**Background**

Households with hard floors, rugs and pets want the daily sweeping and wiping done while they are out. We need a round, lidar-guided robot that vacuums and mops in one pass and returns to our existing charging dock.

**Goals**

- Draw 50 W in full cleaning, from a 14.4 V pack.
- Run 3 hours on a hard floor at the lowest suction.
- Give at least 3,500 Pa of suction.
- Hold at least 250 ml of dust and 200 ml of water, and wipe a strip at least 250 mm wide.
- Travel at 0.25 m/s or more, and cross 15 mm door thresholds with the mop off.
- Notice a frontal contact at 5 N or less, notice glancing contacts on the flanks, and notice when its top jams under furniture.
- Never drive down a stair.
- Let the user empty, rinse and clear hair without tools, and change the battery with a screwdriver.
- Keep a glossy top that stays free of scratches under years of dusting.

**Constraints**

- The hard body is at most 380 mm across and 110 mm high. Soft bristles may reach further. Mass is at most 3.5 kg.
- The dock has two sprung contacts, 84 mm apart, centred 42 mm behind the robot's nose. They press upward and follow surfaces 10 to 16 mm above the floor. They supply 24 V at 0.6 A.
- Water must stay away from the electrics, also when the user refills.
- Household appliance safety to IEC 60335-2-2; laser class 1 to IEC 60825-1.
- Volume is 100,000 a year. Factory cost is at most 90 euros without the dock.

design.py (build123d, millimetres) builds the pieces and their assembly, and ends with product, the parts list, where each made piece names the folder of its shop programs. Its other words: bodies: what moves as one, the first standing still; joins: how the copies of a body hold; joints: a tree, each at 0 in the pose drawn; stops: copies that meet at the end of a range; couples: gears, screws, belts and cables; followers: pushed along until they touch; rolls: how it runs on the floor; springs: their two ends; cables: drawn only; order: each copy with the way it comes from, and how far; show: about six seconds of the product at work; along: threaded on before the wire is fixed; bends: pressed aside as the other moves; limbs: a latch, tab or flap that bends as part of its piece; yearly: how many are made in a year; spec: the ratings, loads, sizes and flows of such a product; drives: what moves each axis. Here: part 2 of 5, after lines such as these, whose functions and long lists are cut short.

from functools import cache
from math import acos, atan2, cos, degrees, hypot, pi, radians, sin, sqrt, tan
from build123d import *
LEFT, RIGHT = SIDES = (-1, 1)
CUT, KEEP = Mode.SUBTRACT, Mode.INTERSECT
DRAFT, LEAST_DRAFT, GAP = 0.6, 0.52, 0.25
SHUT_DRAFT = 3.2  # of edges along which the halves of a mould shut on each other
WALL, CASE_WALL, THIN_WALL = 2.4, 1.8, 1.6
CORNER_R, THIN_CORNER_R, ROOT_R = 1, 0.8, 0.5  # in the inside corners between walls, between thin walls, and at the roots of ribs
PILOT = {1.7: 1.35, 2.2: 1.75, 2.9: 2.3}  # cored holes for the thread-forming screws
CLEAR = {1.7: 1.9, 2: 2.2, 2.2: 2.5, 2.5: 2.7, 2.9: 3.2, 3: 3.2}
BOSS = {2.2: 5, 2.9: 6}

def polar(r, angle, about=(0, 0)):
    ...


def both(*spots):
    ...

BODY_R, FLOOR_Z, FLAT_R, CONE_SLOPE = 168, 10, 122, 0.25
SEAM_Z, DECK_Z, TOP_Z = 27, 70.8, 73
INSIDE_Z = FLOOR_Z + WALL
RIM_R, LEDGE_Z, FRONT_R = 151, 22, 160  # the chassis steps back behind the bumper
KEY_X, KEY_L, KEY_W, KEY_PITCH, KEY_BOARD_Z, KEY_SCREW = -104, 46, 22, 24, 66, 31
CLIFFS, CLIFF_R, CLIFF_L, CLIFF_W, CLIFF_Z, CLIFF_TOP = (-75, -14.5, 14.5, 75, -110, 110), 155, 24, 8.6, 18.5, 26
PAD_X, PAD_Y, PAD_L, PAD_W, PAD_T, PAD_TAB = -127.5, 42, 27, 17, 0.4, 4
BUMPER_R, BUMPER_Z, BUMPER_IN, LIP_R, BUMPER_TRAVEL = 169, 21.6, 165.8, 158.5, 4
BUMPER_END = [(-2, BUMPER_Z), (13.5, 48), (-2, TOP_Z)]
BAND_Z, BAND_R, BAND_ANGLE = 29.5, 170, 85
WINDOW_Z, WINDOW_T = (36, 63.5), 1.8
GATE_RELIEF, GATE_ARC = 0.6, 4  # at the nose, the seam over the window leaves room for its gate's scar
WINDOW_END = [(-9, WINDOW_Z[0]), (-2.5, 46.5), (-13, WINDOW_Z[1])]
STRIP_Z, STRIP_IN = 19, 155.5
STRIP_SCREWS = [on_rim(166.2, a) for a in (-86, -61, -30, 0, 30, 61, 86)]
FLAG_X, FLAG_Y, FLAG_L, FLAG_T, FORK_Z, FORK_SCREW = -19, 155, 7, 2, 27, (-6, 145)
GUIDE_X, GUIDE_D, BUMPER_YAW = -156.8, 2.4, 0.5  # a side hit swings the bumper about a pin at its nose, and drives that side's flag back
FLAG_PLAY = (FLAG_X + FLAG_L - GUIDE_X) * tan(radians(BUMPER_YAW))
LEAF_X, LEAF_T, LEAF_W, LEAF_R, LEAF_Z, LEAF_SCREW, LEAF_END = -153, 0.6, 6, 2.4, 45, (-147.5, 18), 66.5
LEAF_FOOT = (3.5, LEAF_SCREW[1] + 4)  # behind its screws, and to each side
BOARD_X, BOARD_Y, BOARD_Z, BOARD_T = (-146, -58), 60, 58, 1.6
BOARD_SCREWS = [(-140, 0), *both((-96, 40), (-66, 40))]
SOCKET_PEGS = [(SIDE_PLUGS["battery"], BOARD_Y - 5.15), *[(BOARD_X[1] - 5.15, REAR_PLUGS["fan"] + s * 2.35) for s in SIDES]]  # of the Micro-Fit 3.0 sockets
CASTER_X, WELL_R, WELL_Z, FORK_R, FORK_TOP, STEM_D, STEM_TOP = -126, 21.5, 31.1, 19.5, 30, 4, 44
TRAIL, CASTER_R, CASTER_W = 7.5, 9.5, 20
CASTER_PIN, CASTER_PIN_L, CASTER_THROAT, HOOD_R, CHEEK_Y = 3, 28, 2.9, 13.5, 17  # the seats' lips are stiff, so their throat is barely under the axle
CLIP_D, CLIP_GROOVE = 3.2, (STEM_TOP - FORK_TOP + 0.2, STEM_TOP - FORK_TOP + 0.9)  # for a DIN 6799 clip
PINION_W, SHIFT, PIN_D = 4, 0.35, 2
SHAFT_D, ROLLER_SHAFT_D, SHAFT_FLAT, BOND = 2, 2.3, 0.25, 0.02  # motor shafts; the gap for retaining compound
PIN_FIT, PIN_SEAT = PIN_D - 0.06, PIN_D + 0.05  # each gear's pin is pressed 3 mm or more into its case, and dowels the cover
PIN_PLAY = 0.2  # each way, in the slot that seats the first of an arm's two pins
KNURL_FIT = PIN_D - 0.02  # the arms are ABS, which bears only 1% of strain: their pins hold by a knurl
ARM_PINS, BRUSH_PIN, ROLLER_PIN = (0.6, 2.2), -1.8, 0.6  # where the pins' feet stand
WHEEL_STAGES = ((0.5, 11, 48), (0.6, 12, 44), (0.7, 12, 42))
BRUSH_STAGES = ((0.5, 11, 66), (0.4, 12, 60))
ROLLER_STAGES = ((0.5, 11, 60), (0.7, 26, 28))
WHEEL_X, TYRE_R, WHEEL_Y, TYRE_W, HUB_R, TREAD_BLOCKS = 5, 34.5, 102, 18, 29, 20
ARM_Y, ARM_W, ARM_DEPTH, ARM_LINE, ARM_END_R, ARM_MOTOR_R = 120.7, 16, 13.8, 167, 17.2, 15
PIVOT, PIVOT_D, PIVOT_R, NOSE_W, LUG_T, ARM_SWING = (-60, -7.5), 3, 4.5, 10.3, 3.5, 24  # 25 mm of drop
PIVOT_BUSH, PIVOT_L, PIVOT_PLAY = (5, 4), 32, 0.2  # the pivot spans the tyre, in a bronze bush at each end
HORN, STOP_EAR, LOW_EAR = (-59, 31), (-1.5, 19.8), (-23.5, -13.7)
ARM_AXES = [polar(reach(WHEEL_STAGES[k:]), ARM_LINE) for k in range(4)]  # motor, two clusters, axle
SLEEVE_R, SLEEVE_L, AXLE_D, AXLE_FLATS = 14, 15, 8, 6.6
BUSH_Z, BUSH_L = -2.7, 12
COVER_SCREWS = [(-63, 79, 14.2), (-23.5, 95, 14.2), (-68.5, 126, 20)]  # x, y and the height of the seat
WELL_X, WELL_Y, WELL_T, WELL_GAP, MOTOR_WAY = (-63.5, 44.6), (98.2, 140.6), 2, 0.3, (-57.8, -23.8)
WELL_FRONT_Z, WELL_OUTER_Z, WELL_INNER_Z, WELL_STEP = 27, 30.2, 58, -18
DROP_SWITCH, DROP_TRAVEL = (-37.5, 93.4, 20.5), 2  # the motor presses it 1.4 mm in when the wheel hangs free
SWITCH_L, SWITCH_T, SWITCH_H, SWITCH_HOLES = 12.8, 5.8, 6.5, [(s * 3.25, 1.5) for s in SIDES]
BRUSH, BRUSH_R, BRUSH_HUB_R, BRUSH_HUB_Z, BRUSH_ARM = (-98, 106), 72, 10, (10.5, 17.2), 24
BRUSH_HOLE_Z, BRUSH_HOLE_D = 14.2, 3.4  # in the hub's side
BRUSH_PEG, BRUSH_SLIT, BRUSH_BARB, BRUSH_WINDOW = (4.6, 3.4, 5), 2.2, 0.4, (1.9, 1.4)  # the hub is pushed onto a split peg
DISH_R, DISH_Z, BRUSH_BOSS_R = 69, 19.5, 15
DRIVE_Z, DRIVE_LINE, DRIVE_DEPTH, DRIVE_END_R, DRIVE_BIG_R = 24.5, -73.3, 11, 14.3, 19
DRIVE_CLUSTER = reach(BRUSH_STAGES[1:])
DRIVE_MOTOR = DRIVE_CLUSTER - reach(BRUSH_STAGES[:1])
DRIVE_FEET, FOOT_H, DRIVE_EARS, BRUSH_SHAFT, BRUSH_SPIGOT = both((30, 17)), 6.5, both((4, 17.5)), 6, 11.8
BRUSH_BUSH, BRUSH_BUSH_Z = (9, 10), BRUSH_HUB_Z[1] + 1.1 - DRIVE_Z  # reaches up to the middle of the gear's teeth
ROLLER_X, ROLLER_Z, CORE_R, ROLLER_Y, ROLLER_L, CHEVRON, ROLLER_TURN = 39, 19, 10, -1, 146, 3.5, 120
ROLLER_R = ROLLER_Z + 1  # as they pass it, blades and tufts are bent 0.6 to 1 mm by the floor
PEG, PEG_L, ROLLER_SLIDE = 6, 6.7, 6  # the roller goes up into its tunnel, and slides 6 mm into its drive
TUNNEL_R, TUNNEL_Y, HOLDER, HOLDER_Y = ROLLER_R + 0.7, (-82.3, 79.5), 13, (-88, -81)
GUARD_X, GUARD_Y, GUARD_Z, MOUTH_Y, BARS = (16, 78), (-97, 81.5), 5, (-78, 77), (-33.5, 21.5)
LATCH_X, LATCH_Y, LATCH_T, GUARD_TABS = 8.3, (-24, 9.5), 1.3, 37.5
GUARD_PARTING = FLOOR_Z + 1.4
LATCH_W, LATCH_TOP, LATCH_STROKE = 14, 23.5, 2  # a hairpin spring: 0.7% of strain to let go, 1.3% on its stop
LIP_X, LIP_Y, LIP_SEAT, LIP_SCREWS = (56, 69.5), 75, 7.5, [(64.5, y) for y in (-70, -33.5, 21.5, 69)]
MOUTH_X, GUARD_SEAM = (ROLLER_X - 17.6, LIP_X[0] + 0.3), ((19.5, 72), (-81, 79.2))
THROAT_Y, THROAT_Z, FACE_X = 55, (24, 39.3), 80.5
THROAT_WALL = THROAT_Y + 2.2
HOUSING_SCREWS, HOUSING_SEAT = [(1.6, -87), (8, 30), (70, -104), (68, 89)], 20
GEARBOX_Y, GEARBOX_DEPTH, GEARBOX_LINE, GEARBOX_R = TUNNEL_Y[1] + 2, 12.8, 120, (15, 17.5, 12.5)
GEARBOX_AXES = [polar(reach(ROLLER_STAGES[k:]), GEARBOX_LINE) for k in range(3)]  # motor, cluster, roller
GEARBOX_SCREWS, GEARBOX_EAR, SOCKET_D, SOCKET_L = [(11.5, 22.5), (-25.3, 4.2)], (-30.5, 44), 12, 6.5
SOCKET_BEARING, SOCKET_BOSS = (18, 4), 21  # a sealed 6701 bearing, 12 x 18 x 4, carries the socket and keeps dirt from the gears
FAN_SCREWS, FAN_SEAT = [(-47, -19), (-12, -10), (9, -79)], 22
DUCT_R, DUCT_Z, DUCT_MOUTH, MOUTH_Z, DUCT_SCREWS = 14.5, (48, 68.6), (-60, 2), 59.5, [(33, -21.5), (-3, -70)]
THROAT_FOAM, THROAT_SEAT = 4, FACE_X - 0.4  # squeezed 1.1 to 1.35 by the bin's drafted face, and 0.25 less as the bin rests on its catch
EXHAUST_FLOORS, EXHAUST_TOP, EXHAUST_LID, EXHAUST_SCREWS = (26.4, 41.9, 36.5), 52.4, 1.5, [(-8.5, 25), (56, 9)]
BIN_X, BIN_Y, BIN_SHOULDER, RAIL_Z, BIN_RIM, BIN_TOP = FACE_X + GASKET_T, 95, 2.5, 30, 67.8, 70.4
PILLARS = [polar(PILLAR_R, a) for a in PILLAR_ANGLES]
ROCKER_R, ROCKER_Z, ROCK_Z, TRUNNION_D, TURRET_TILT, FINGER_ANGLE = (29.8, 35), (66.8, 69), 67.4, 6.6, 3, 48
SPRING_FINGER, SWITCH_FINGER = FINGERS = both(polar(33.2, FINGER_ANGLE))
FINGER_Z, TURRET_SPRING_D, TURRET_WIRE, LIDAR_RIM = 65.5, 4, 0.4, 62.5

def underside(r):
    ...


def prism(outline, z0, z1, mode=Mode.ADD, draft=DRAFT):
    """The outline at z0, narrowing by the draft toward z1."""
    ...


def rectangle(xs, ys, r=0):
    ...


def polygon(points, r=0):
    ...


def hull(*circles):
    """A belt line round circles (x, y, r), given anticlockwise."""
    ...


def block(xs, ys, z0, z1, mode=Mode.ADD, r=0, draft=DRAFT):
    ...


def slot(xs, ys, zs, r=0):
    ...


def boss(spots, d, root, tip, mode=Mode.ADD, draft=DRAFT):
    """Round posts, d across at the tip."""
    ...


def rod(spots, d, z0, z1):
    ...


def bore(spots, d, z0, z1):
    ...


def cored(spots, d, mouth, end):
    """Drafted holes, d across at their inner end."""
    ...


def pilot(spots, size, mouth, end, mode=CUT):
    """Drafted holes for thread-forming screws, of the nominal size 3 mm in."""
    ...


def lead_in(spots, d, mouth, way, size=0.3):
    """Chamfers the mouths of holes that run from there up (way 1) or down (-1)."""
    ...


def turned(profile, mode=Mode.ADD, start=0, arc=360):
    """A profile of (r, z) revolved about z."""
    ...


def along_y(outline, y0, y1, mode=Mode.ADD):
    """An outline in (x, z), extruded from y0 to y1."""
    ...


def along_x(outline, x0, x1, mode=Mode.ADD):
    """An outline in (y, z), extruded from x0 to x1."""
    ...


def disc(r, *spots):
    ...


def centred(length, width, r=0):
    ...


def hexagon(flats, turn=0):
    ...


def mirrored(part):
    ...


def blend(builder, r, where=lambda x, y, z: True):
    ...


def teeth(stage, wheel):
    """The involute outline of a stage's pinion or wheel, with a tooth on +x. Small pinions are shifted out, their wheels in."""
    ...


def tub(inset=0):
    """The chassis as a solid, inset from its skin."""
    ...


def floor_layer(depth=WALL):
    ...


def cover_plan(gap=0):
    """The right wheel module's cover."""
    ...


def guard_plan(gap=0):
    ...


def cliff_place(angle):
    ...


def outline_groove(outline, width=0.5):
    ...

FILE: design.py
def make_turret_rocker():
    """Open behind, for the belt. Its fingers rest against the deck, and its front meets the deck at the end of its tilt"""
    (inner, outer), (low, top) = ROCKER_R, ROCKER_Z
    with BuildPart() as p:
        turned([(inner, low), (outer, low), (outer, top), (inner, top)], start=FINGER_ANGLE, arc=360 - 2 * FINGER_ANGLE)
        rod(FINGERS, 5, low, top)
        rod(FINGERS, 3.2, top, DECK_Z)
        rod(FINGERS, TURRET_SPRING_D - 2 * TURRET_WIRE - 0.3, FINGER_Z, low)
        for s in SIDES:
            along_y(disc(TRUNNION_D / 2, (0, ROCK_Z)), *sorted((s * (inner + 0.4), s * (outer - 0.4))))
        bore(PILLARS, CLEAR[2.2], low, top)
    return p.part


def window_side(gap=0):
    """The window, seen from the side."""
    (x0, z0), (x1, z1), (x2, z2) = WINDOW_END
    with BuildSketch() as s:
        add(polygon([(-200, z0 - gap), (x0 + gap, z0 - gap), (x1 + gap, z1), (x2 + gap, z2 + gap), (-200, z2 + gap)]))
        fillet([v for v in s.vertices() if v.X > -100], 4)
    return s.sketch


def window_band(gap, outer):
    (z0, z1), inner = WINDOW_Z, BUMPER_R - WINDOW_T
    with BuildPart() as p:
        turned([(inner, z0 - gap + 0.1), (outer, z0 - gap), (outer, z1 + gap), (inner, z1 + gap - 0.1)], start=85, arc=190)
        along_y(window_side(gap + 0.01), -200, 200, KEEP)
    return p.part


def make_bumper():
    lip = TOP_Z - 2
    with BuildPart() as p:
        with BuildSketch(Plane.XZ) as section:
            add(polygon([(BUMPER_R - 2, BUMPER_Z), (BUMPER_R, BUMPER_Z), (BUMPER_R, TOP_Z), (LIP_R, TOP_Z), (LIP_R, lip), (BUMPER_IN - 0.1, lip),
                         (BUMPER_IN + 0.3, WINDOW_Z[0] - 1), (BUMPER_R - 2.2, WINDOW_Z[0] - 3)]))
            fillet(section.vertices().sort_by_distance((BUMPER_R, TOP_Z))[0], 1.5)
        revolve(axis=Axis.Z)
        with BuildSketch(mode=Mode.PRIVATE) as side:
            add(polygon([(-200, BUMPER_Z), *BUMPER_END, (-200, TOP_Z)]))
            fillet(side.vertices().sort_by(Axis.X)[-1], 5)
        along_y(side.sketch, -200, 200, KEEP)
        turned([(BUMPER_R - 1, BAND_Z - 2), (BAND_R, BAND_Z - 1), (BAND_R, BAND_Z + 1), (BUMPER_R - 1, BAND_Z + 2)],
               start=180 - BAND_ANGLE, arc=2 * BAND_ANGLE)
        boss(STRIP_SCREWS, 3.45, lip + 0.5, BUMPER_Z, draft=LEAST_DRAFT)
        bore(STRIP_SCREWS, PILOT[1.7], BUMPER_Z, BUMPER_Z + 7)
        add(window_band(0.2, BUMPER_R + 0.5), mode=CUT)
        inner, edge = BUMPER_R - WINDOW_T, WINDOW_Z[1]
        turned([(inner, edge), (BAND_R, edge), (BAND_R, edge + GATE_RELIEF + 0.05), (inner, edge + GATE_RELIEF - 0.05)], CUT, 180 - GATE_ARC / 2, GATE_ARC)
        # The sensors look through the wall behind the window
        along_x(rectangle((-28, 28), (WINDOW_Z[0] + 10, WINDOW_Z[1] - 4), 2), -200, -150, CUT)
        along_y(rectangle((-44, -20), (WINDOW_Z[0] + 5, WINDOW_Z[1] - 8), 2), 150, 200, CUT)
    return p.part


def make_bumper_window():
    return window_band(0, BUMPER_R)


def make_bumper_strip():
    with BuildPart() as p:
        with BuildSketch(Plane.XY.offset(STRIP_Z)):
            Circle(BUMPER_R - 0.2)
            Circle(STRIP_IN, mode=CUT)
            for s in SIDES:
                add(rectangle((FLAG_X - 5, 0), (s * (RIM_R + 1.8), s * 160)))
                add(hull((BRUSH[0] - BUMPER_TRAVEL, s * BRUSH[1], BRUSH_BOSS_R + 1.5), (BRUSH[0], s * BRUSH[1], BRUSH_BOSS_R + 1.5)), mode=CUT)
            add(polygon([(-200, -200), (8, -200), (-8, -150), (-8, 150), (8, 200), (-200, 200)]), mode=KEEP)
            for angle in CLIFFS:
                room = CLIFF_W / 2 + 2 + FLAG_PLAY * abs(sin(radians(angle)))
                for back in (0, BUMPER_TRAVEL):
                    add(Pos(-back, 0) * cliff_place(angle) * rectangle((-room, 12), (-CLIFF_L / 2 - 2.4, CLIFF_L / 2 + 2.4), 2), mode=CUT)
        extrude(amount=BUMPER_Z - STRIP_Z)
        turned([(BUMPER_R - 2.8, STRIP_Z), (BUMPER_R, STRIP_Z), (BUMPER_R, STRIP_Z + 1.4)], CUT)
        bore(STRIP_SCREWS, 3.5, STRIP_Z, BUMPER_Z - 1.1)
        bore(STRIP_SCREWS, CLEAR[1.7], STRIP_Z, BUMPER_Z)
        rod([(GUIDE_X, 0)], GUIDE_D, BUMPER_Z, LEDGE_Z + WALL)
        for s in SIDES:  # flags: they stop the bumper each way, and break the light in its switches
            ys = (s * (FLAG_Y - FLAG_T / 2), s * (FLAG_Y + FLAG_T / 2))
            block((FLAG_X, FLAG_X + FLAG_L), ys, BUMPER_Z, LEDGE_Z + WALL)
            block((FLAG_X, FLAG_X + FLAG_L), ys, LEDGE_Z + WALL, FORK_Z + 6)
    return p.part


def make_leaf_spring():
    """Its screws stand on x = 0, and the blade hangs ahead of their posts. Its tips are drawn 0.8 into the bumper: 1.1 N of preload"""
    x, r, t, (tail, half) = LEAF_X - LEAF_SCREW[0], LEAF_R, LEAF_T, LEAF_FOOT
    with BuildPart() as p:
        with BuildSketch(mode=Mode.PRIVATE) as section:
            add(polygon([(tail, 0), (tail, t), (x, t), (x, -r - 1 - LEAF_W), (x + t, -r - 1 - LEAF_W), (x + t, 0)]))
            fillet(section.vertices().sort_by_distance((x, t))[0], r + t)
            fillet(section.vertices().sort_by_distance((x + t, 0))[0], r)
        along_y(section.sketch, -half, half)
        block((x, x + t), (-LEAF_END, LEAF_END), -r - 1 - LEAF_W, -r - 1, draft=0)
        bore(both((0, LEAF_SCREW[1])), CLEAR[2.2], -1, 1)
    return p.part


def charging_pad(folded):
    """Face at z = 0; a tab at each end goes through the floor and is folded over."""
    t, end, top = PAD_T, PAD_L / 2, WALL + PAD_T + 0.1
    lap = 2.4
    if folded:
        tab = [(end, 0), (end, top), (end - lap, top), (end - lap, top - t), (end - t, top - t), (end - t, t)]
    else:
        tab = [(end, 0), (end, top + lap - 2 * t), (end - t, top + lap - 2 * t), (end - t, t)]
    with BuildPart() as p:
        with BuildSketch(mode=Mode.PRIVATE) as section:
            add(polygon([*tab, (0, t), (0, 0)]))
            for corner, r in (((end, 0), 2 * t), ((end - t, t), t), *((((end, top), 2 * t), ((end - t, top - t), t)) if folded else ())):
                fillet(section.vertices().sort_by_distance(corner)[0], r)
            mirror(about=Plane.YZ)
        along_y(section.sketch, -PAD_TAB / 2, PAD_TAB / 2)
        with BuildPart():
            block((-end, end), (-PAD_W / 2, PAD_W / 2), 0, t, r=1.5)
            for s in SIDES:  # bend reliefs
                slot((s * (end - 3 * t), s * end), (-PAD_TAB / 2 - 2 * t, PAD_TAB / 2 + 2 * t), (0, t))
    return p.part


def make_charging_pad():
    return charging_pad(True)


def board_plan():
    (front, rear), y = BOARD_X, BOARD_Y
    return polygon([(rear, -y), (rear, y), (front + 9, y), (front, y - 22), (front, 22 - y), (front + 9, -y)], 3)


def make_main_board():
    with BuildPart() as p:
        prism(board_plan(), 0, BOARD_T, draft=0)
        bore(BOARD_SCREWS, CLEAR[2.5], 0, BOARD_T)
        bore(SOCKET_PEGS, 3, 0, BOARD_T)
    return p.part


def key_board_plan():
    return rectangle((-KEY_SCREW - 4, KEY_SCREW + 4), (-15, 22), 2)


def make_key_board():
    with BuildPart() as p:
        prism(key_board_plan(), 0, BOARD_T, draft=0)
        bore([(s * KEY_SCREW, 0) for s in SIDES], CLEAR[2], 0, BOARD_T)
    return p.part


# Caster

def fork_dome(inset):
    with BuildSketch(Plane.XZ) as s:
        with BuildLine():
            arc = ThreePointArc((0, 2.8 + inset), (13.6 - 0.7 * inset, 7.3 + 0.7 * inset), (FORK_R - 0.2 - inset, 19))
            Polyline(arc @ 1, (FORK_R - inset, FORK_TOP - 2 + inset), (0, FORK_TOP - 2 + inset), arc @ 0)
        make_face()
    return Solid.revolve(s.sketch.face(), 360, Axis.Z)


def fork_body(inset):
    """A narrow hood in front, and a cheek on each side of the roller."""
    with BuildSketch(mode=Mode.PRIVATE) as plan:
        add(rectangle((-3 + inset, 30), (inset - CHEEK_Y, CHEEK_Y - inset), 3 - inset))
        add(hull((HOOD_R - FORK_R + 0.1, 0, HOOD_R - inset), (2, 0, HOOD_R + 1.5 - inset)))
    with BuildPart() as p:
        prism(plan.sketch, FORK_TOP - 2 + inset, 0)
        add(fork_dome(inset), mode=KEEP)
    return p.part


def make_caster_fork():
    """The axle clicks into two open seats, so that the roller can be pried out and cleaned."""
    pocket = lambda by: ((TRAIL - CASTER_R - 1 - by, 30), (-CASTER_W / 2 - 0.5 - by, CASTER_W / 2 + 0.5 + by))
    roof, end, lips = 2 * CASTER_R + 0.8, CASTER_PIN_L / 2 + 0.2, CASTER_R - 2.5
    throat = [(CASTER_THROAT / 2, CASTER_R), (CASTER_THROAT / 2, CASTER_R - 1.2), (CASTER_PIN / 2 + 0.3, lips), (CASTER_PIN / 2 + 0.4, 0)]
    with BuildPart() as p:
        block(*pocket(2.6), 0, roof + CASE_WALL, r=3)
        add(fork_body(0.9), mode=KEEP)
        add(fork_body(0) - fork_body(CASE_WALL))
        block((TRAIL - 3, TRAIL + 3), (-end - 1.3, end + 1.3), CASTER_R + 5, lips, r=1)
        boss([(0, 0)], 8, roof, FORK_TOP)
        block(*pocket(0), 0, roof, CUT, 1.5)
        blend(p, THIN_CORNER_R, lambda x, y, z: z == roof)
        bore([(0, 0)], STEM_D - 0.04, roof + 1.5, FORK_TOP)
        along_y(disc(CASTER_PIN / 2, (TRAIL, CASTER_R)), -end, end, CUT)
        along_y(polygon([(TRAIL + s * x, z) for s in SIDES for x, z in throat[::s]]), -end, end, CUT)
    return p.part


def make_caster_roller():
    half = CASTER_W / 2
    with BuildPart() as p:
        with BuildSketch(Plane.XZ):
            with BuildLine():
                arc = ThreePointArc((CASTER_R - 2, -half), (CASTER_R, 0), (CASTER_R - 2, half))
                Polyline(arc @ 1, (1.7, half), (1.6, 0), (1.7, -half), arc @ 0)
            make_face()
        revolve(axis=Axis.Z)
        for s in SIDES:
            turned([(3.3, s * half), (3.5, s), (CASTER_R - 3.7, s), (CASTER_R - 3.5, s * half)], CUT)
    return p.part


def stem_profile():
    r, top = STEM_D / 2, STEM_TOP - FORK_TOP
    return [(0, -8), (r - 0.3, -8), (r, -7.7), (r, 0), (3.5, 0), (3.5, WELL_Z - FORK_TOP), (r, WELL_Z - FORK_TOP),
            (r, top + 2.2), (r - 0.3, top + 2.5), (0, top + 2.5)]

def make_caster_stem():
    """Knurled where the fork grips it; its collar bears the robot, and an E-clip in the groove keeps it in"""
    low, high = CLIP_GROOVE
    with BuildPart() as p:
        turned(stem_profile())
        turned([(CLIP_D / 2, low), (STEM_D, low), (STEM_D, high), (CLIP_D / 2, high)], CUT)
    return p.part


# Gears and their cases

O = [(0, 0)]


def pinion_bore(shaft):
    with BuildSketch() as s:
        Circle(shaft / 2 + BOND)
        add(rectangle((shaft / 2 - SHAFT_FLAT + BOND, shaft), (-shaft, shaft)), mode=CUT)
    return s.sketch


def make_pinion(shaft=SHAFT_D):
    """The flat of the motor's shaft drives it; retaining compound keeps it on."""
    with BuildPart() as p:
        prism(teeth(WHEEL_STAGES[0], False), 0, PINION_W, draft=0)
        prism(pinion_bore(shaft), 0, PINION_W, CUT, 0)
    return p.part


def make_roller_pinion():
    return make_pinion(ROLLER_SHAFT_D)


def cluster(stages, wheel_z, pinion_z, hub_z):
    """The wheel of one stage and the pinion of the next; it runs on a steel pin."""
    with BuildPart() as p:
        prism(teeth(stages[0], True), *wheel_z, draft=0)
        prism(teeth(stages[1], False), *pinion_z, draft=0)
        rod(O, 3.8, *hub_z)
        if hub_z[0] > min(*wheel_z, *pinion_z):  # room for the boss of its pin
            bore(O, BOSS[2.2] + 0.2, 0, hub_z[0])
        bore(O, PIN_D + 0.15, *hub_z)
        lead_in(O, PIN_D + 0.15, hub_z[0], 1)
    return p.part


def make_first_cluster():
    return cluster(WHEEL_STAGES[:2], (2.4, 5.4), (5.4, 9.2), (ARM_PINS[0] + 3.2, 9.2))


def make_second_cluster():
    return cluster(WHEEL_STAGES[1:], (5.8, 8.9), (8.9, 13.3), (5.6, 13.6))


def make_brush_cluster():
    return cluster(BRUSH_STAGES, (6.4, 9), (2, 6.4), (1.8, DRIVE_DEPTH - 0.2))


def make_roller_cluster():
    with BuildPart() as p:
        add(cluster(ROLLER_STAGES, (7.6, 10.6), (2.2, 7.6), (ROLLER_PIN + 3.6, GEARBOX_DEPTH - 0.2)))
        turned([(2.4, 2), (6.4, 2), (6.3, 8.4), (2.5, 8.4)], CUT)
    return p.part


def make_axle_gear():
    with BuildPart() as p:
        prism(teeth(WHEEL_STAGES[2], True), 9.5, 13.4, draft=0)
        turned([(5, 13.4), (5.1, 11.6), (11.4, 11.6), (11.5, 13.4)], CUT)
        boss(O, AXLE_D - 0.3, 9.5, -3.3, draft=LEAST_DRAFT)
        prism(hexagon(AXLE_FLATS - 0.1), -3.3, -11)
        rod(O, 7, 13, ARM_DEPTH - 0.2)
        rod(O, 5, 13, ARM_W)
        pilot(O, 2.9, -11, 1)
        cored(O, 2.3, ARM_W, 2.5)
    return p.part


def make_brush_gear():
    """Its shaft ends in a split peg, whose two barbs click into the hub's windows."""
    shoulder, web, (long, wide, deep) = BRUSH_HUB_Z[1] - DRIVE_Z, BRUSH_BUSH_Z + BRUSH_BUSH[1] + 0.1, BRUSH_PEG
    x, tip, edge = long / 2, shoulder - deep, BRUSH_HOLE_Z - DRIVE_Z
    prong = [(x - 0.3, tip), (x + BRUSH_BARB, edge - BRUSH_BARB - 0.2), (x + BRUSH_BARB, edge - BRUSH_BARB), (x, edge), (x - 0.3, edge)]
    with BuildPart() as p:
        prism(teeth(BRUSH_STAGES[1], True), 2, 6, draft=0)
        turned([(0, 2), (9.5, 2), (9.4, web), (0, web)], CUT)
        boss(O, BRUSH_SHAFT - 0.25, web, shoulder, draft=LEAST_DRAFT)
        prism(centred(long, wide), shoulder, tip + 0.5, draft=0)
        prism(centred(long, wide), tip + 0.5, tip, draft=30)
        for s in SIDES:
            along_y(polygon([(s * a, z) for a, z in prong]), 0.2 - BRUSH_WINDOW[0] / 2, BRUSH_WINDOW[0] / 2 - 0.2)
        block((-BRUSH_SLIT / 2, BRUSH_SLIT / 2), (-BRUSH_SHAFT, BRUSH_SHAFT), tip, shoulder + 3, CUT)
        cored(O, 2.4, 6, shoulder + 4.8)
    return p.part


def make_roller_gear():
    with BuildPart() as p:
        prism(teeth(ROLLER_STAGES[1], True), 2.2, 7.2, draft=0)
        rod(O, SOCKET_D + 1.4, CASE_WALL, 2.2)
        rod(O, SOCKET_D + 0.04, CASE_WALL - 2.4, CASE_WALL)
        boss(O, SOCKET_D - 0.3, CASE_WALL, -SOCKET_L, draft=1)
        boss(O, 6, 7, GEARBOX_DEPTH - 0.2)
        rod(O, 4, 7, GEARBOX_DEPTH + CASE_WALL)
        prism(centred(PEG + 0.2, PEG + 0.2), -SOCKET_L, 4, CUT, LEAST_DRAFT)
        prism(centred(PEG + 0.8, PEG + 0.8), -SOCKET_L, 0.4 - SOCKET_L, CUT, 45)
        cored(O, 1.6, GEARBOX_DEPTH + CASE_WALL, 6)
    return p.part


def motor_screws(at, line, pitch):
    return [polar(pitch / 2, line + way, at) for way in (90, -90)]


def arm_outline(inset=0):
    return hull((0, 0, ARM_END_R - inset), (*ARM_AXES[0], ARM_MOTOR_R - inset))


def horn_outline():
    return hull((*HORN, BOSS[2.2] / 2 + 1), (*ARM_AXES[0], 10))


ARM_SCREWS = [HORN, STOP_EAR, LOW_EAR]
WHEEL_MOTOR_SCREWS = motor_screws(ARM_AXES[0], ARM_LINE, 17)


def make_left_arm():
    """The swinging gear case; z points outboard."""
    motor, first, second, _ = ARM_AXES
    with BuildPart() as p:
        prism(arm_outline(), ARM_DEPTH, 0)
        prism(horn_outline(), 0, CASE_WALL, draft=0)
        boss([HORN], BOSS[2.2] - 0.15, 0, ARM_DEPTH)
        boss([STOP_EAR, LOW_EAR], BOSS[2.2] - 0.05, ARM_DEPTH, 0)
        boss([PIVOT], PIVOT_BUSH[0] + 3, NOSE_W, -SLEEVE_L)
        prism(hull((*PIVOT, 1.5), (*motor, 3)), NOSE_W, 0.5 - SLEEVE_L)
        boss([motor], 2 * SLEEVE_R - 0.3, 0, -SLEEVE_L)
        prism(arm_outline(THIN_WALL), ARM_DEPTH, CASE_WALL, CUT)
        blend(p, THIN_CORNER_R, lambda x, y, z: z == CASE_WALL and arm_outline(1).face().is_inside((x, y)))
        boss(O, AXLE_D + 5.4, 0.5, BUSH_Z)
        boss(O, AXLE_D + 5.4, 0, 5)
        blend(p, ROOT_R, lambda x, y, z: hypot(x, y) < AXLE_D or x < first[0] and z < NOSE_W / 2 + 1 and z != CASE_WALL)
        cored([motor], 24.6, -SLEEVE_L, 0)
        for mouth in (BUSH_Z, 5):
            cored(O, AXLE_D + 1.9, mouth, 1)
        for axis, foot, d, top in zip((first, second), ARM_PINS, (4.6, 5), (3.6, 5.4)):
            boss([axis], d, CASE_WALL - 1, top)
            bore([axis], KNURL_FIT, foot, top)
            lead_in([axis], KNURL_FIT, top, -1, 0.2)
        bore([motor], 6.4, 0, CASE_WALL)
        bore(WHEEL_MOTOR_SCREWS, CLEAR[3], 0, CASE_WALL)
        pilot(ARM_SCREWS, 2.2, ARM_DEPTH, CASE_WALL)
        for mouth, way in ((-SLEEVE_L, 1), (NOSE_W, -1)):
            cored([PIVOT], PIVOT_BUSH[0] - 0.1, mouth, mouth + way * PIVOT_BUSH[1])
            cored([PIVOT], PIVOT_D + 0.5, mouth, 0)
            lead_in([PIVOT], PIVOT_BUSH[0], mouth, way)
    return p.part


def make_left_arm_cover():
    """Relieved over the axle gear's teeth, so that its thrust boss bears first. One pin sits in a hole, the other in a slot that points at it."""
    _, first, second, _ = ARM_AXES
    mouth, seats = 9.4, [foot + 14.2 for foot in ARM_PINS]
    pin_slot = lambda width: hull(*[(*polar(way * PIN_PLAY, ARM_LINE, first), width / 2) for way in SIDES])
    with BuildPart() as p:
        prism(arm_outline(THIN_WALL + 0.2), ARM_DEPTH, ARM_DEPTH - 1, draft=0)
        prism(arm_outline(THIN_WALL + 1.4), ARM_DEPTH - 1, ARM_DEPTH, CUT, 0)
        prism(Rot(0, 0, ARM_LINE) * rectangle((-ARM_END_R, 9), (-ARM_END_R, ARM_END_R)), ARM_DEPTH - 1, ARM_DEPTH, CUT, 0)
        prism(arm_outline(), ARM_DEPTH, ARM_W, draft=0)
        prism(horn_outline(), ARM_DEPTH, ARM_W, draft=0)
        rod(ARM_SCREWS, BOSS[2.2] + 2, ARM_DEPTH, ARM_W)
        turned([(4, 0), (ARM_END_R - THIN_WALL, 0), (ARM_END_R - THIN_WALL, ARM_DEPTH + 0.4), (4, ARM_DEPTH + 0.4)], CUT)
        boss([first], 5, ARM_DEPTH, mouth)
        rod([second], 5, ARM_W, ARM_W + 1)
        bore([second], PIN_SEAT, ARM_DEPTH, seats[1])
        lead_in([second], PIN_SEAT, ARM_DEPTH, 1)
        prism(pin_slot(PIN_SEAT), mouth, seats[0], CUT, 0)
        prism(pin_slot(PIN_SEAT + 0.6), mouth, mouth + 0.4, CUT, 45)
        bore(O, 5.2, ARM_DEPTH - 1, ARM_W)
        lead_in(O, 5.2, ARM_DEPTH, 1)
        bore(ARM_SCREWS, 4.6, ARM_DEPTH + 1, ARM_W)
        bore(ARM_SCREWS, CLEAR[2.2], ARM_DEPTH, ARM_W)
    return p.part


def make_right_arm():
    return mirrored(make_left_arm())


def make_right_arm_cover():
    return mirrored(make_left_arm_cover())


PIVOT_AT = (WHEEL_X + PIVOT[0], TYRE_R + PIVOT[1])
MOTOR_DOWN = (Pos(*PIVOT_AT) * Rot(0, 0, -ARM_SWING) * Pos(Vector(*ARM_AXES[0]) - Vector(*PIVOT))).position  # x and height, with the wheel hanging free
LUGS = (ARM_Y - SLEEVE_L - PIVOT_PLAY - LUG_T, ARM_Y + NOSE_W + PIVOT_PLAY)
SWITCH_FACE, SWITCH_SCREWS = DROP_SWITCH[1] + SWITCH_T / 2, [(DROP_SWITCH[0] + x, DROP_SWITCH[2] + z) for x, z in SWITCH_HOLES]


def make_right_wheel_cover():
    """Closes the floor and the front of the wheel's well, and carries the arm's pivot, its lower stop and the drop switch."""
    (x, z), face = PIVOT_AT, SWITCH_FACE - 0.1
    with BuildPart() as p:
        for y in LUGS:
            with BuildPart():
                along_y(hull((x, z, PIVOT_R), (x, FLOOR_Z, PIVOT_R + 0.5)), y - 1, y + LUG_T + 1)
                block((x - 10, x + 10), (y - 0.18, y + LUG_T + 0.18), FLOOR_Z, z + 10, KEEP)
        for sx, sz in SWITCH_SCREWS:
            block((sx - 2.1, sx + 2.1), (face, face + 4.2), FLOOR_Z, sz + 2.2)
        block([sx for sx, _ in SWITCH_SCREWS], (face, face + 2), FLOOR_Z, sz + 2.2)
        block((MOTOR_DOWN.X - 1.1, MOTOR_DOWN.X + 1.1), (ARM_Y - SLEEVE_L + 2, ARM_Y - 1), FLOOR_Z, MOTOR_DOWN.Y - SLEEVE_R)
        block((WELL_X[0], WELL_X[0] + WELL_T), WELL_Y, FLOOR_Z, WELL_FRONT_Z)
        block((WELL_X[0] + 0.5, WELL_STEP - 1.5), (WELL_Y[0] - 0.3, WELL_Y[0] + WELL_T - 0.3), FLOOR_Z, WELL_FRONT_Z)
        prism(cover_plan(-0.2), FLOOR_Z, 60, KEEP)
        for cx, cy, seat in COVER_SCREWS:
            boss([(cx, cy)], 7.4, FLOOR_Z, seat)
        add(tub(WALL / 2), mode=KEEP)
        add(floor_layer())
        prism(cover_plan(), 0, 60, KEEP, 0)
        blend(p, ROOT_R, lambda x, y, z: z < 17 and (abs(x - WELL_X[0] - WELL_T) < 0.2 or abs(y - WELL_Y[0] - 0.7) < 1.1 and x > WELL_X[0] + WELL_T))
        along_y(disc(PIVOT_D / 2 - 0.02, PIVOT_AT), LUGS[0] - 0.5, LUGS[1] + LUG_T + 1, CUT)
        along_y(disc(PILOT[1.7] / 2, *SWITCH_SCREWS), face - 1, face + 5, CUT)
        for cx, cy, seat in COVER_SCREWS:
            bore([(cx, cy)], 4.7, FLOOR_Z - 1, seat - 1.6)
            bore([(cx, cy)], CLEAR[2.2], FLOOR_Z, seat)
    return p.part


def make_left_wheel_cover():
    return mirrored(make_right_wheel_cover())


HUB_SEAT = ARM_Y - 3.3 - WHEEL_Y  # against the axle's shoulder
HUB_NOSE, CAP_T = HUB_SEAT - 9.7, 1.4
HUB_CAP_R = HUB_R - 2.1  # leaves room for its gate's scar in the hub's rim


def make_wheel_hub():
    """z points outboard, from the tyre's inner flank."""
    web = [(6, HUB_SEAT - 2), (23.8, HUB_SEAT - 2), (23.9, TYRE_W - 2), (HUB_R - 1.8, TYRE_W - 2)]
    with BuildPart() as p:
        with BuildSketch(Plane.XZ) as section:
            add(polygon([(0, HUB_NOSE), (5.8, HUB_NOSE), *web, (HUB_R - 1.6, 0), (HUB_R - 0.1, 0),
                         (HUB_R, TYRE_W / 2), (HUB_R - 0.1, TYRE_W), (0, TYRE_W)]))
            fillet([section.vertices().sort_by_distance(corner)[0] for corner in web], THIN_CORNER_R)
        revolve(axis=Axis.Z)
        with PolarLocations(0, 6):
            block((5, HUB_R - 1), (-0.75, 0.75), TYRE_W - 1, 1.8)
        blend(p, ROOT_R, lambda x, y, z: z > HUB_NOSE + 1)
        turned([(0, HUB_SEAT), (21.9, HUB_SEAT), (22, TYRE_W), (0, TYRE_W)], CUT)
        blend(p, CORNER_R, lambda x, y, z: z == round(HUB_SEAT, 2))
        with PolarLocations(0, 6):
            block((HUB_R - 1, HUB_R + 0.8), (-1, 1), TYRE_W / 2, TYRE_W)  # keys for the tyre
        prism(hexagon(AXLE_FLATS), HUB_SEAT, HUB_SEAT - 7.7, CUT)
        bore(O, CLEAR[2.9], 0, HUB_SEAT)
    return p.part


def make_hub_cap():
    with BuildPart() as p:
        turned([(0, 0), (HUB_CAP_R, 0), (HUB_CAP_R, 1.3), (HUB_CAP_R - 0.3, 1.7), (0, 1.7)])
        boss(O, 9, 0, HUB_NOSE)  # well for the hub screw
        cored(O, 6.2, 0, HUB_NOSE - CAP_T)
        bore(O, CLEAR[2.9], 0, HUB_NOSE)
        prism(outline_groove(disc(22), 0.6), 0, 0.3, CUT, 0)
    return p.part


def make_tyre():
    sole, pitch = TYRE_R - 2, 360 / TREAD_BLOCKS
    with BuildPart() as p:
        rod(O, 2 * sole, 0, TYRE_W)
        for z0, z1, turn in ((0, TYRE_W / 2 - 0.8, 0), (TYRE_W / 2 + 0.8, TYRE_W, pitch / 2)):
            with BuildSketch(Plane.XY.offset(z0)):
                with PolarLocations(0, TREAD_BLOCKS, turn):
                    add(polygon([polar(sole - 0.5, -6), polar(TYRE_R + 0.5, -4.6), polar(TYRE_R + 0.5, 4.6), polar(sole - 0.5, 6)]))
                Circle(TYRE_R, mode=KEEP)
            extrude(amount=z1 - z0)
        bore(O, 2 * HUB_R - 1.3, 0, TYRE_W)  # stretched onto the hub
        with PolarLocations(0, 6):
            slot((HUB_R - 1, HUB_R + 0.8), (-1, 1), (9, TYRE_W))
        pockets = [polar(HUB_R + 1.8, 10 * k + 5) for k in range(36)]
        bore(pockets, 1.9, 0, 3)
        bore(pockets, 1.9, TYRE_W - 3, TYRE_W)
    return p.part


def drive_outline(inset=0):
    return hull((0, 0, DRIVE_END_R - inset), (DRIVE_CLUSTER, 0, DRIVE_BIG_R - inset))


BRUSH_MOTOR_SCREWS = motor_screws((DRIVE_MOTOR, 0), 0, 16)


def make_brush_case():
    with BuildPart() as p:
        prism(drive_outline(), DRIVE_DEPTH, 0)
        boss(DRIVE_EARS, BOSS[2.2], DRIVE_DEPTH, 0)
        boss(DRIVE_FEET, BOSS[2.2], FOOT_H, 0)
        for foot in DRIVE_FEET:
            prism(hull((*foot, 1), (DRIVE_CLUSTER, 0, 3)), FOOT_H, 0)
        prism(drive_outline(THIN_WALL), DRIVE_DEPTH, THIN_WALL, CUT)
        top = BRUSH_BUSH_Z + BRUSH_BUSH[1] - 0.3
        for end in (BRUSH_BUSH_Z, top):
            boss(O, BRUSH_SPIGOT, THIN_WALL / 2, end)
        for mouth in (BRUSH_BUSH_Z, top):
            cored(O, BRUSH_BUSH[0] - 0.1, mouth, -1)
        lead_in(O, BRUSH_BUSH[0], top, -1)
        rod([(DRIVE_CLUSTER, 0)], BOSS[2.2], BRUSH_PIN - 0.8, 0)
        bore([(DRIVE_CLUSTER, 0)], PIN_FIT, BRUSH_PIN, THIN_WALL)
        lead_in([(DRIVE_CLUSTER, 0)], PIN_FIT, THIN_WALL, -1, 0.2)
        pilot(DRIVE_EARS, 2.2, DRIVE_DEPTH, THIN_WALL)
        pilot(DRIVE_FEET, 2.2, 0, FOOT_H)
    return p.part


def make_brush_case_lid():
    top = DRIVE_DEPTH + THIN_WALL
    with BuildPart() as p:
        prism(drive_outline(THIN_WALL + 0.2), DRIVE_DEPTH, DRIVE_DEPTH - 1, draft=0)
        prism(drive_outline(THIN_WALL + 1.2), DRIVE_DEPTH - 1, DRIVE_DEPTH, CUT, 0)
        prism(drive_outline(), DRIVE_DEPTH, top, draft=0)
        rod(DRIVE_EARS, BOSS[2.2] + 0.4, DRIVE_DEPTH, top)
        bore(BRUSH_MOTOR_SCREWS, 4.6, 0, DRIVE_DEPTH)
        bore([(DRIVE_MOTOR, 0)], 6.4, DRIVE_DEPTH, top)
        bore(BRUSH_MOTOR_SCREWS, CLEAR[2], DRIVE_DEPTH, top)
        bore(DRIVE_EARS, CLEAR[2.2], DRIVE_DEPTH, top)
        rod([(DRIVE_CLUSTER, 0)], BOSS[2.2], top, BRUSH_PIN + 17)
        bore([(DRIVE_CLUSTER, 0)], PIN_SEAT, DRIVE_DEPTH, BRUSH_PIN + 16.2)
        lead_in([(DRIVE_CLUSTER, 0)], PIN_SEAT, DRIVE_DEPTH, 1)
    return p.part


BRISTLES_W, BRISTLES_T = 4.6, 2.4
ARM_LINE_Z = lambda r: 14.3 - 0.42 * (r - BRUSH_HUB_R)  # top of a brush arm


def bristle_side():
    root, knee = BRUSH_HUB_R + 3, BRUSH_ARM
    return [(root, ARM_LINE_Z(root)), (knee, ARM_LINE_Z(knee)), (BRUSH_R, BRISTLES_T), (BRUSH_R, 0),
            (knee, ARM_LINE_Z(knee) - BRISTLES_T), (root, ARM_LINE_Z(root) - BRISTLES_T)]


def brush_arm():
    with BuildPart() as p:
        along_y(polygon([(r, ARM_LINE_Z(r) - below) for r, below in ((7, 0), (BRUSH_ARM, 0), (BRUSH_ARM, BRISTLES_T + 1.2),
                                                                     (BRUSH_HUB_R, BRISTLES_T + 1.4), (7, 4.5))]), -5, 5)
        prism(polygon([(5, -4.8), (BRUSH_ARM, -3.3), (BRUSH_ARM, 3.3), (5, 4.8)]), 0, 20, KEEP, 0)
        along_y(polygon(bristle_side()), -BRISTLES_W / 2, BRISTLES_W / 2, CUT)
    return p.part


def make_brush_hub():
    """Goes onto its peg either way round. The core that makes its two windows passes through the hole in its side."""
    (low, top), (long, wide, deep), (across_w, high) = BRUSH_HUB_Z, BRUSH_PEG, BRUSH_WINDOW
    with BuildPart() as p:
        boss(O, 2 * BRUSH_HUB_R - 0.15, low, top)
        with PolarLocations(0, 3):
            add(brush_arm())
        turned([(4.4, top), (4.5, low + THIN_WALL), (BRUSH_HUB_R - 1.9, low + THIN_WALL), (BRUSH_HUB_R - 1.8, top)], CUT)
        prism(centred(long + 0.2, wide + 0.2), top, top - deep - 0.2, CUT, LEAST_DRAFT)
        prism(centred(long + 1, wide + 1), top, top - 0.5, CUT, 45)
        along_x(disc(BRUSH_HOLE_D / 2, (0, BRUSH_HOLE_Z)), -BRUSH_HUB_R - 1, -6, CUT)
        slot((-6, long / 2 + 1), (-across_w / 2, across_w / 2), (BRUSH_HOLE_Z - high, BRUSH_HOLE_Z))
    return p.part


def make_bristles():
    with BuildPart() as p:
        along_y(polygon(bristle_side()), -BRISTLES_W / 2, BRISTLES_W / 2)
    return p.part


def flat_ring(outer, inner, thickness):
    with BuildPart() as p:
        rod(O, outer, 0, thickness)
        bore(O, inner, 0, thickness)
    return p.part


def make_felt_washer():
    return flat_ring(14, BRUSH_SHAFT + 0.2, 1)


# Roller

def foot_profile(play=0):
    """The T that holds a blade or a bristle strip in the core: (radius, across)."""
    half = [(7 - play, 1.7 + play), (8.6 + play, 1.7 + play), (8.6 + play, 0.9 + play), (CORE_R + 0.2, 0.9 + play)]
    return [*[(r, -w) for r, w in half], *half[::-1]]


def core_profile():
    with BuildSketch() as s:
        Circle(CORE_R)
        Rectangle(PEG, PEG, mode=CUT)
        with PolarLocations(0, 6):
            add(polygon(foot_profile(0.05)), mode=CUT)
    return s.sketch


def make_roller_core():
    with BuildPart() as p:
        along_y(core_profile(), -ROLLER_L / 2, ROLLER_L / 2)
    return p.part


def lean(y):
    """How far the tips stand out of their row: a shallow chevron."""
    return CHEVRON * (4 * abs(y) / ROLLER_L - 1)


BLADE_TIP = sqrt(ROLLER_R ** 2 - (CHEVRON + 0.5) ** 2)


def make_roller_blade():
    foot = foot_profile()
    with BuildPart() as p:
        for y in (-ROLLER_L / 2, 0, ROLLER_L / 2):
            with BuildSketch(Plane.XZ.offset(-y)):
                Polygon(*foot[:4], (BLADE_TIP, lean(y) - 0.5), (BLADE_TIP, lean(y) + 0.5), *foot[4:], align=None)
        loft(ruled=True)
        for y in BARS:
            slot((11.5, 30), (y - ROLLER_Y - 2, y - ROLLER_Y + 2), (-10, 10))
    return p.part


def make_bristle_strip():
    with BuildPart() as p:
        along_y(polygon([(min(r + 0.8 * (r > CORE_R), 11), w) for r, w in foot_profile()]), -ROLLER_L / 2, ROLLER_L / 2)
        tufts = []
        for y in (3.4 * k for k in range(-21, 22)):
            if all(abs(y + ROLLER_Y - bar) > 3 for bar in BARS):
                way = Vector(BLADE_TIP - 10.6, 0, lean(y))
                tufts.append(Solid.make_cone(0.7, 1.3, way.length, Plane((10.6, y, 0), z_dir=way)))
        add(tufts)
    return p.part


def roller_cap():
    """A hair collar on a square peg; z points out of the core"""
    with BuildPart() as p:
        rod(O, 30, 0, 2)
        peg = rectangle(*[(-PEG / 2 + 0.03, PEG / 2 - 0.03)] * 2, 0.5)
        prism(peg, 0, -12)
    return p.part


def make_drive_cap():
    """Its square peg bears over 5 mm in the gear's socket."""
    with BuildPart() as p:
        add(roller_cap())
        prism(centred(PEG, PEG), 2, 1.5 + PEG_L, draft=LEAST_DRAFT)
        prism(centred(PEG - 0.12, PEG - 0.12), 1.5 + PEG_L, 2 + PEG_L, draft=45)
        cored(O, 2.6, -12, 1.5)
    return p.part


def make_idle_cap():
    with BuildPart() as p:
        add(roller_cap())
        boss(O, 5.2, 2, 8)
        boss(O, 3.85, 8, 12)  # the 684 bearing is bonded on
        cored(O, 2.4, -12, 5)
    return p.part


def make_bearing_holder():
    with BuildPart() as p:
        block((-HOLDER / 2, HOLDER / 2), (-HOLDER / 2, HOLDER / 2), 0, HOLDER_Y[1] - HOLDER_Y[0], r=2)
        cored(O, 9.08, 0, 5)  # seat of the shielded 684 bearing, 4 x 9 x 4
        bore(O, 6.6, 0, 5.6)
    return p.part


def about_roller(spots):
    return [(ROLLER_X + x, ROLLER_Z + z) for x, z in spots]


def tunnel_section(r, low):
    with BuildSketch() as s:
        add(disc(r, (ROLLER_X, ROLLER_Z)))
        add(rectangle((0, 80), (ROLLER_Z, 60)), mode=KEEP)
        add(polygon([(ROLLER_X - r - 0.1, low), (ROLLER_X + r + 0.1, low), (ROLLER_X + r, ROLLER_Z), (ROLLER_X - r, ROLLER_Z)]))
    return s.sketch


def throat():
    """Widens toward the bin."""
    with BuildPart() as p:
        extrude(Plane.YZ.offset(FACE_X).location * rectangle((-THROAT_Y, THROAT_Y), THROAT_Z, CORNER_R), -(FACE_X - ROLLER_X), taper=DRAFT)
    return p.part


def make_roller_housing():
    """The tunnel over the roller and the throat to the bin"""
    (y0, y1), (low, high), top, barbs = TUNNEL_Y, THROAT_Z, INSIDE_Z + 2, (61, 75)
    pocket = lambda by: ((ROLLER_X - HOLDER / 2 - by, ROLLER_X + HOLDER / 2 + by), (HOLDER_Y[0] - ROLLER_SLIDE - by - 0.2, y0 + 1))
    with BuildPart() as p:
        block((GUARD_X[0] - 1.5, GUARD_X[1]), (GUARD_Y[0] - 1, GEARBOX_Y), INSIDE_Z, top)
        for x, y in HOUSING_SCREWS:
            prism(hull((x, y, 3.5), (min(max(x, 18), 70), min(max(y, -94), 77), 3.5)), INSIDE_Z, top + 1, draft=0)
        slot((ROLLER_X, 90), (-barbs[0], barbs[0]), (0, 20))
        slot((0, ROLLER_X), (LATCH_Y[0] - 1, LATCH_Y[1] + 1), (0, 20))
        boss(HOUSING_SCREWS, 9.6, INSIDE_Z, HOUSING_SEAT + 2)
        block(*pocket(2.2), INSIDE_Z, ROLLER_Z + HOLDER / 2 + 2, r=2)
        boss(DUCT_SCREWS[:1], BOSS[2.2], high - 1, DUCT_Z[0])
        boss(EXHAUST_SCREWS[1:], BOSS[2.2], high + 1, EXHAUST_TOP - THIN_WALL)
        with BuildPart():  # tunnel, throat, face plate and the gear case's posts
            along_y(tunnel_section(TUNNEL_R + CASE_WALL, INSIDE_Z), y0 - 3, GEARBOX_Y)
            block((0, 90), (y0 - 2.2, 100), INSIDE_Z, 60, KEEP)
            block((ROLLER_X, FACE_X + 2), (-THROAT_WALL, THROAT_WALL), low - 2, high + 2)
            block((ROLLER_X + TUNNEL_R, ROLLER_X + TUNNEL_R + 2.3), (-THROAT_WALL, THROAT_WALL), low - 2, INSIDE_Z)
            for start, z in ((-THROAT_Y - 4.2, MOUTH_Z - 2), (DUCT_MOUTH[1] + 3.2, BIN_TOP)):
                block((FACE_X - 2.3, FACE_X + 2), (start, THROAT_Y + 4.2), low - 4, z)
            for x, z in about_roller(GEARBOX_SCREWS):
                block((x - 2.6, x + 2.6 + 1.5 * (x < ROLLER_X)), (GEARBOX_Y - 9, GEARBOX_Y + 1), INSIDE_Z if x < ROLLER_X else z - 6, z + 2.5)
            block((0, FACE_X), (-100, GEARBOX_Y), 0, 80, KEEP, draft=0)
        for x, z in about_roller(GEARBOX_SCREWS):
            along_y(disc(PILOT[2.2] / 2, (x, z)), GEARBOX_Y - 8.2, GEARBOX_Y, CUT)
            if x < ROLLER_X:
                block((x - 1.1, x + 2.6), (GEARBOX_Y - 7.4, GEARBOX_Y - 1.6), INSIDE_Z, z - 2.4, CUT)
        bore(DUCT_SCREWS[:1], PILOT[2.2], high + 2, DUCT_Z[0])
        pilot(EXHAUST_SCREWS[1:], 2.2, EXHAUST_TOP - THIN_WALL, high + 2)
        with BuildPart(mode=CUT):
            along_y(tunnel_section(TUNNEL_R, INSIDE_Z), y0, y1)
            block((0, 90), TUNNEL_Y, INSIDE_Z, 60, KEEP)
        blend(p, CORNER_R, lambda x, y, z: z > top and y0 - 0.5 < y < y0 + 0.5 or y1 - 0.5 < y < y1 and abs(x - ROLLER_X) < TUNNEL_R + 0.2)  # the tunnel's ends
        blend(p, CORNER_R, lambda x, y, z: x > ROLLER_X + TUNNEL_R and abs(y) <= THROAT_WALL and low - 2 <= z <= round(high + 2, 2) and x < FACE_X and (y == 0 or x > FACE_X - 3))
        blend(p, CORNER_R, lambda x, y, z: z == top and TUNNEL_R < abs(x - ROLLER_X) < TUNNEL_R + 2)
        add(throat(), mode=CUT)
        slot((THROAT_SEAT, 90), (-THROAT_Y - 5, THROAT_Y + 5), (low - THROAT_FOAM - 1, high + THROAT_FOAM + 0.2))
        block(*pocket(0.2), INSIDE_Z, ROLLER_Z + HOLDER / 2 + 0.1, CUT)
        along_y(disc(SOCKET_BOSS / 2 + 0.15, (ROLLER_X, ROLLER_Z)), y1 - 1, GEARBOX_Y, CUT)
        cored(HOUSING_SCREWS, BOSS[2.9] + 0.4, INSIDE_Z, HOUSING_SEAT)
        bore(HOUSING_SCREWS, CLEAR[2.9], HOUSING_SEAT, HOUSING_SEAT + 2)
        bore(FAN_SCREWS[2:], BOSS[2.9] + 1, INSIDE_Z, top + 1)
        turned([(FLAT_R - 0.4, INSIDE_Z), (140, INSIDE_Z), (140, underside(140) + WALL + 0.1)], CUT)
        for s in SIDES:
            slot((GUARD_X[1] - 3, GUARD_X[1] + 2), [s * y for y in barbs], (INSIDE_Z, top + 1))
    return p.part


def gearbox_outline(inset=0):
    """The roller's gear case lies on the right: z points outboard, y down."""
    motor, middle, end = [(x, -z, r - inset) for (x, z), r in zip(GEARBOX_AXES, GEARBOX_R)]
    return hull(end, middle, motor, middle)


def y_down(spots):
    return [(x, -z) for x, z in spots]


ROLLER_MOTOR_SCREWS = motor_screws(GEARBOX_AXES[0], GEARBOX_LINE, 16)


def make_gearbox_case():
    motor, middle, _ = y_down(GEARBOX_AXES)
    ears = y_down([*GEARBOX_SCREWS, GEARBOX_EAR])
    with BuildPart() as p:
        prism(gearbox_outline(), GEARBOX_DEPTH, 0)
        boss(ears, BOSS[2.2] + 0.3, GEARBOX_DEPTH, 0)
        prism(hull((*ears[0], 1), (*middle, 3)), GEARBOX_DEPTH, 0)
        prism(gearbox_outline(THIN_WALL), GEARBOX_DEPTH, CASE_WALL, CUT)
        seat = CASE_WALL - SOCKET_BEARING[1]
        rod(O, SOCKET_BOSS, seat - 0.8, 0)
        bore(O, SOCKET_BEARING[0] - 0.04, seat, CASE_WALL)
        lead_in(O, SOCKET_BEARING[0], CASE_WALL, -1, 0.5)
        bore(O, SOCKET_BEARING[0] - 1.6, seat - 1, seat)
        rod([middle], 4.6, CASE_WALL, ROLLER_PIN + 3.4)
        bore([middle], PIN_FIT, ROLLER_PIN, ROLLER_PIN + 3.4)
        lead_in([middle], PIN_FIT, ROLLER_PIN + 3.4, -1, 0.2)
        bore([motor], 10.2, 0, CASE_WALL)
        bore(y_down(ROLLER_MOTOR_SCREWS), CLEAR[2.5], 0, CASE_WALL)
        for mouth in (0, GEARBOX_DEPTH):
            cored(ears[:2], CLEAR[2.2], mouth, GEARBOX_DEPTH / 2)
        pilot(ears[2:], 2.2, GEARBOX_DEPTH, CASE_WALL)
    return p.part


def make_gearbox_cover():
    middle, top = y_down(GEARBOX_AXES)[1], GEARBOX_DEPTH + CASE_WALL
    ears = y_down([*GEARBOX_SCREWS, GEARBOX_EAR])
    with BuildPart() as p:
        prism(gearbox_outline(THIN_WALL + 0.2), GEARBOX_DEPTH, GEARBOX_DEPTH - 1, draft=0)
        prism(gearbox_outline(THIN_WALL + 1.4), GEARBOX_DEPTH - 1, GEARBOX_DEPTH, CUT, 0)
        prism(gearbox_outline(), GEARBOX_DEPTH, top, draft=0)
        prism(hull((*ears[0], 2), (*middle, 3)), GEARBOX_DEPTH, top, draft=0)
        rod(ears, BOSS[2.2] + 0.6, GEARBOX_DEPTH, top)
        bore(O, 4.2, GEARBOX_DEPTH, top)
        lead_in(O, 4.2, GEARBOX_DEPTH, 1)
        rod([middle], BOSS[2.2], top, top + 1.1)
        bore([middle], PIN_SEAT, GEARBOX_DEPTH, top + 0.2)
        lead_in([middle], PIN_SEAT, GEARBOX_DEPTH, 1)
        bore(ears, CLEAR[2.2], GEARBOX_DEPTH, top)
    return p.part


def guard_section(inset=0):
    x0, x1 = GUARD_X
    return polygon([(LATCH_X - 1, INSIDE_Z + inset), (LATCH_X - 1, FLOOR_Z + inset), (x0 + 1, FLOOR_Z + inset), (23.6, GUARD_Z + inset),
                    (LIP_X[1], GUARD_Z + inset), (x1 - 0.5, FLOOR_Z + inset), (x1 + 1, FLOOR_Z + inset), (x1 + 1, INSIDE_Z + inset)])


def barb(x, inward):
    """A catch with a lead-in, which reaches 0.8 over the floor's edge at x"""
    tip = -GAP - 0.8
    return polygon([(x + inward * dx, INSIDE_Z + dz) for dx, dz in ((0, 0), (LATCH_T, 0), (LATCH_T, 2.4), (0.1, 2.4), (tip, 0.7), (tip, 0.05), (0, 0.05))])

def hairpin(x):
    """The latch's spring, seen from the side: it rises from the guard, and comes down again at x to a tab for the finger"""
    t, gap = LATCH_T, LATCH_STROKE
    middle, r = x + t + gap / 2, gap / 2 - 0.15
    bend = LATCH_TOP - t - r
    with BuildSketch() as s:
        add(polygon([(x, FLOOR_Z - 1.5), (x + t, FLOOR_Z - 1.5), (middle - r, bend), (middle + r, bend), (x + t + gap, FLOOR_Z),
                     (x + 2 * t + gap, FLOOR_Z), (middle + r + t, bend), (middle, LATCH_TOP), (middle - r - t, bend)]))
        add(disc(r + t, (middle, bend)) & rectangle((0, 30), (bend, 30)))
        add(disc(r, (middle, bend)), mode=CUT)
    return s.sketch


def latch_face(top):
    """The latch, seen from ahead: it narrows from the guard's rim up to top"""
    y, lean = sum(LATCH_Y) / 2, (top - GUARD_PARTING) * tan(radians(SHUT_DRAFT))
    side = [(LATCH_W / 2, 0), (LATCH_W / 2, GUARD_PARTING), (LATCH_W / 2 - lean, top)]
    return polygon([(y + dy, z) for dy, z in side] + [(y - dy, z) for dy, z in reversed(side)])


def make_guard():
    latch = (LATCH_X + GAP, sum(LATCH_Y) / 2)
    with BuildPart() as p:
        along_y(guard_section(), GUARD_Y[0], GUARD_Y[1])
        prism(guard_plan(GAP), INSIDE_Z, 0, KEEP)
        with BuildPart(mode=CUT):
            along_y(guard_section(CASE_WALL), *GUARD_Y)
            block((GUARD_X[0] + 4, GUARD_X[1] - 2), (GUARD_Y[0] + 2, GUARD_Y[1] - 2), INSIDE_Z, 0, KEEP)
        blend(p, THIN_CORNER_R, lambda x, y, z: GUARD_X[0] + 2 < x < GUARD_X[1] - 1)
        block((LIP_X[0] - 2, LIP_X[1] + 1.5), (-LIP_Y - 2, LIP_Y + 2), GUARD_Z + 1, LIP_SEAT + CASE_WALL, draft=0)
        block((ROLLER_X + TUNNEL_R + 0.1, ROLLER_X + TUNNEL_R + 1.9), (GUARD_Y[0] + 1, GUARD_Y[1] - 1), GUARD_Z + 1, INSIDE_Z)
        blend(p, ROOT_R, lambda x, y, z: (y, z) == (0, LIP_SEAT + CASE_WALL))
        for x in (ROLLER_X - 3.5, ROLLER_X + 3.5):  # ribs under the bearing holder
            block((x - 0.8, x + 0.8), (GUARD_Y[0] + 1, HOLDER_Y[1]), GUARD_Z + 1, ROLLER_Z - HOLDER / 2 - 0.1)
        with BuildPart():  # this one keeps the roller home in its drive
            stop = HOLDER_Y[0] - 0.1
            block((ROLLER_X - 4, ROLLER_X + 4), (stop - 2, stop), GUARD_Z + 1, ROLLER_Z - 1)
            along_x(polygon([(stop, ROLLER_Z - 3.5), (stop, ROLLER_Z), (stop - 1.6, ROLLER_Z)]), 0, 80, CUT)
        boss(LIP_SCREWS, 4, LIP_SEAT, INSIDE_Z)
        along_y(disc(ROLLER_R + 0.6, (ROLLER_X, ROLLER_Z)), *MOUTH_Y, CUT)
        slot(MOUTH_X, MOUTH_Y, (0, INSIDE_Z - 3))
        for y in BARS:
            x, seat = LIP_X[0], LIP_SEAT + CASE_WALL
            along_y((guard_section() - guard_section(CASE_WALL)) & rectangle((MOUTH_X[0] - 2, x), (0, INSIDE_Z - 1)), y - 1.25, y + 1.25)
            along_y(polygon([(x - 5, GUARD_Z + 1), (x + 2, GUARD_Z + 1), (x + 2, seat), (x - 1.5, seat)]), y - 1.25, y + 1.25)
        slot((LIP_X[0] - 3, LIP_X[1] + 0.2), (-LIP_Y - 0.2, LIP_Y + 0.2), (0, GUARD_Z))
        slot((LIP_X[0] - 0.2, LIP_X[1] + 0.2), (-LIP_Y - 0.2, LIP_Y + 0.2), (0, LIP_SEAT))
        bore(LIP_SCREWS, PILOT[1.7], LIP_SEAT, INSIDE_Z)
        along_y(disc(SOCKET_BOSS / 2 + 0.3, (ROLLER_X, ROLLER_Z)), MOUTH_Y[1], GUARD_Y[1], CUT)
        with BuildPart(mode=CUT):  # the seam round the mouth
            prism(outline_groove(rectangle(*GUARD_SEAM, 1.5)), 0, FLOOR_Z, draft=0)
            along_y(guard_section(0.3), *GUARD_Y, CUT)
        # Two tabs behind hook over the floor; a finger draws the latch in front back, until it meets the guard
        x, y = latch
        slot((0, x + LATCH_T + LATCH_STROKE), (y - LATCH_W / 2 - 1.2, y + LATCH_W / 2 + 1.2), (0, 20))
        with BuildPart():
            along_y(hairpin(x), *LATCH_Y)
            along_y(barb(x, 1) + rectangle((x, x + LATCH_T), (FLOOR_Z - 1.5, INSIDE_Z)), *LATCH_Y)
            along_x(latch_face(LATCH_TOP + 1), 0, ROLLER_X, KEEP)
        for y in (-68, 68):
            along_y(barb(GUARD_X[1] - GAP, -1), y - 5, y + 5)
        for y in (-GUARD_TABS, GUARD_TABS):
            slot((GUARD_X[0], GUARD_X[0] + 2.4), (y - 5.5, y + 5.5), (0, FLOOR_Z + 0.8))
    return p.part


def make_guard_lip():
    """A soft strip whose lip trails on the floor behind the roller."""
    x0, x1 = LIP_X
    with BuildPart() as p:
        along_y(polygon([(x0, LIP_SEAT), (x0, GUARD_Z - 0.2), (x0 - 4.1, 0.6), (x0 - 3.2, 0), (x0 + 2, GUARD_Z), (x1, GUARD_Z), (x1, LIP_SEAT)]),
                -LIP_Y, LIP_Y)
        for y in (-50, -1, 48):
            block((59, 65.5), (y - 6.5, y + 6.5), GUARD_Z, GUARD_Z - 0.8, r=1)
        bore(LIP_SCREWS, 3.6, 0, LIP_SEAT - 1.2)
        bore(LIP_SCREWS, CLEAR[1.7], 0, LIP_SEAT)
    return p.part
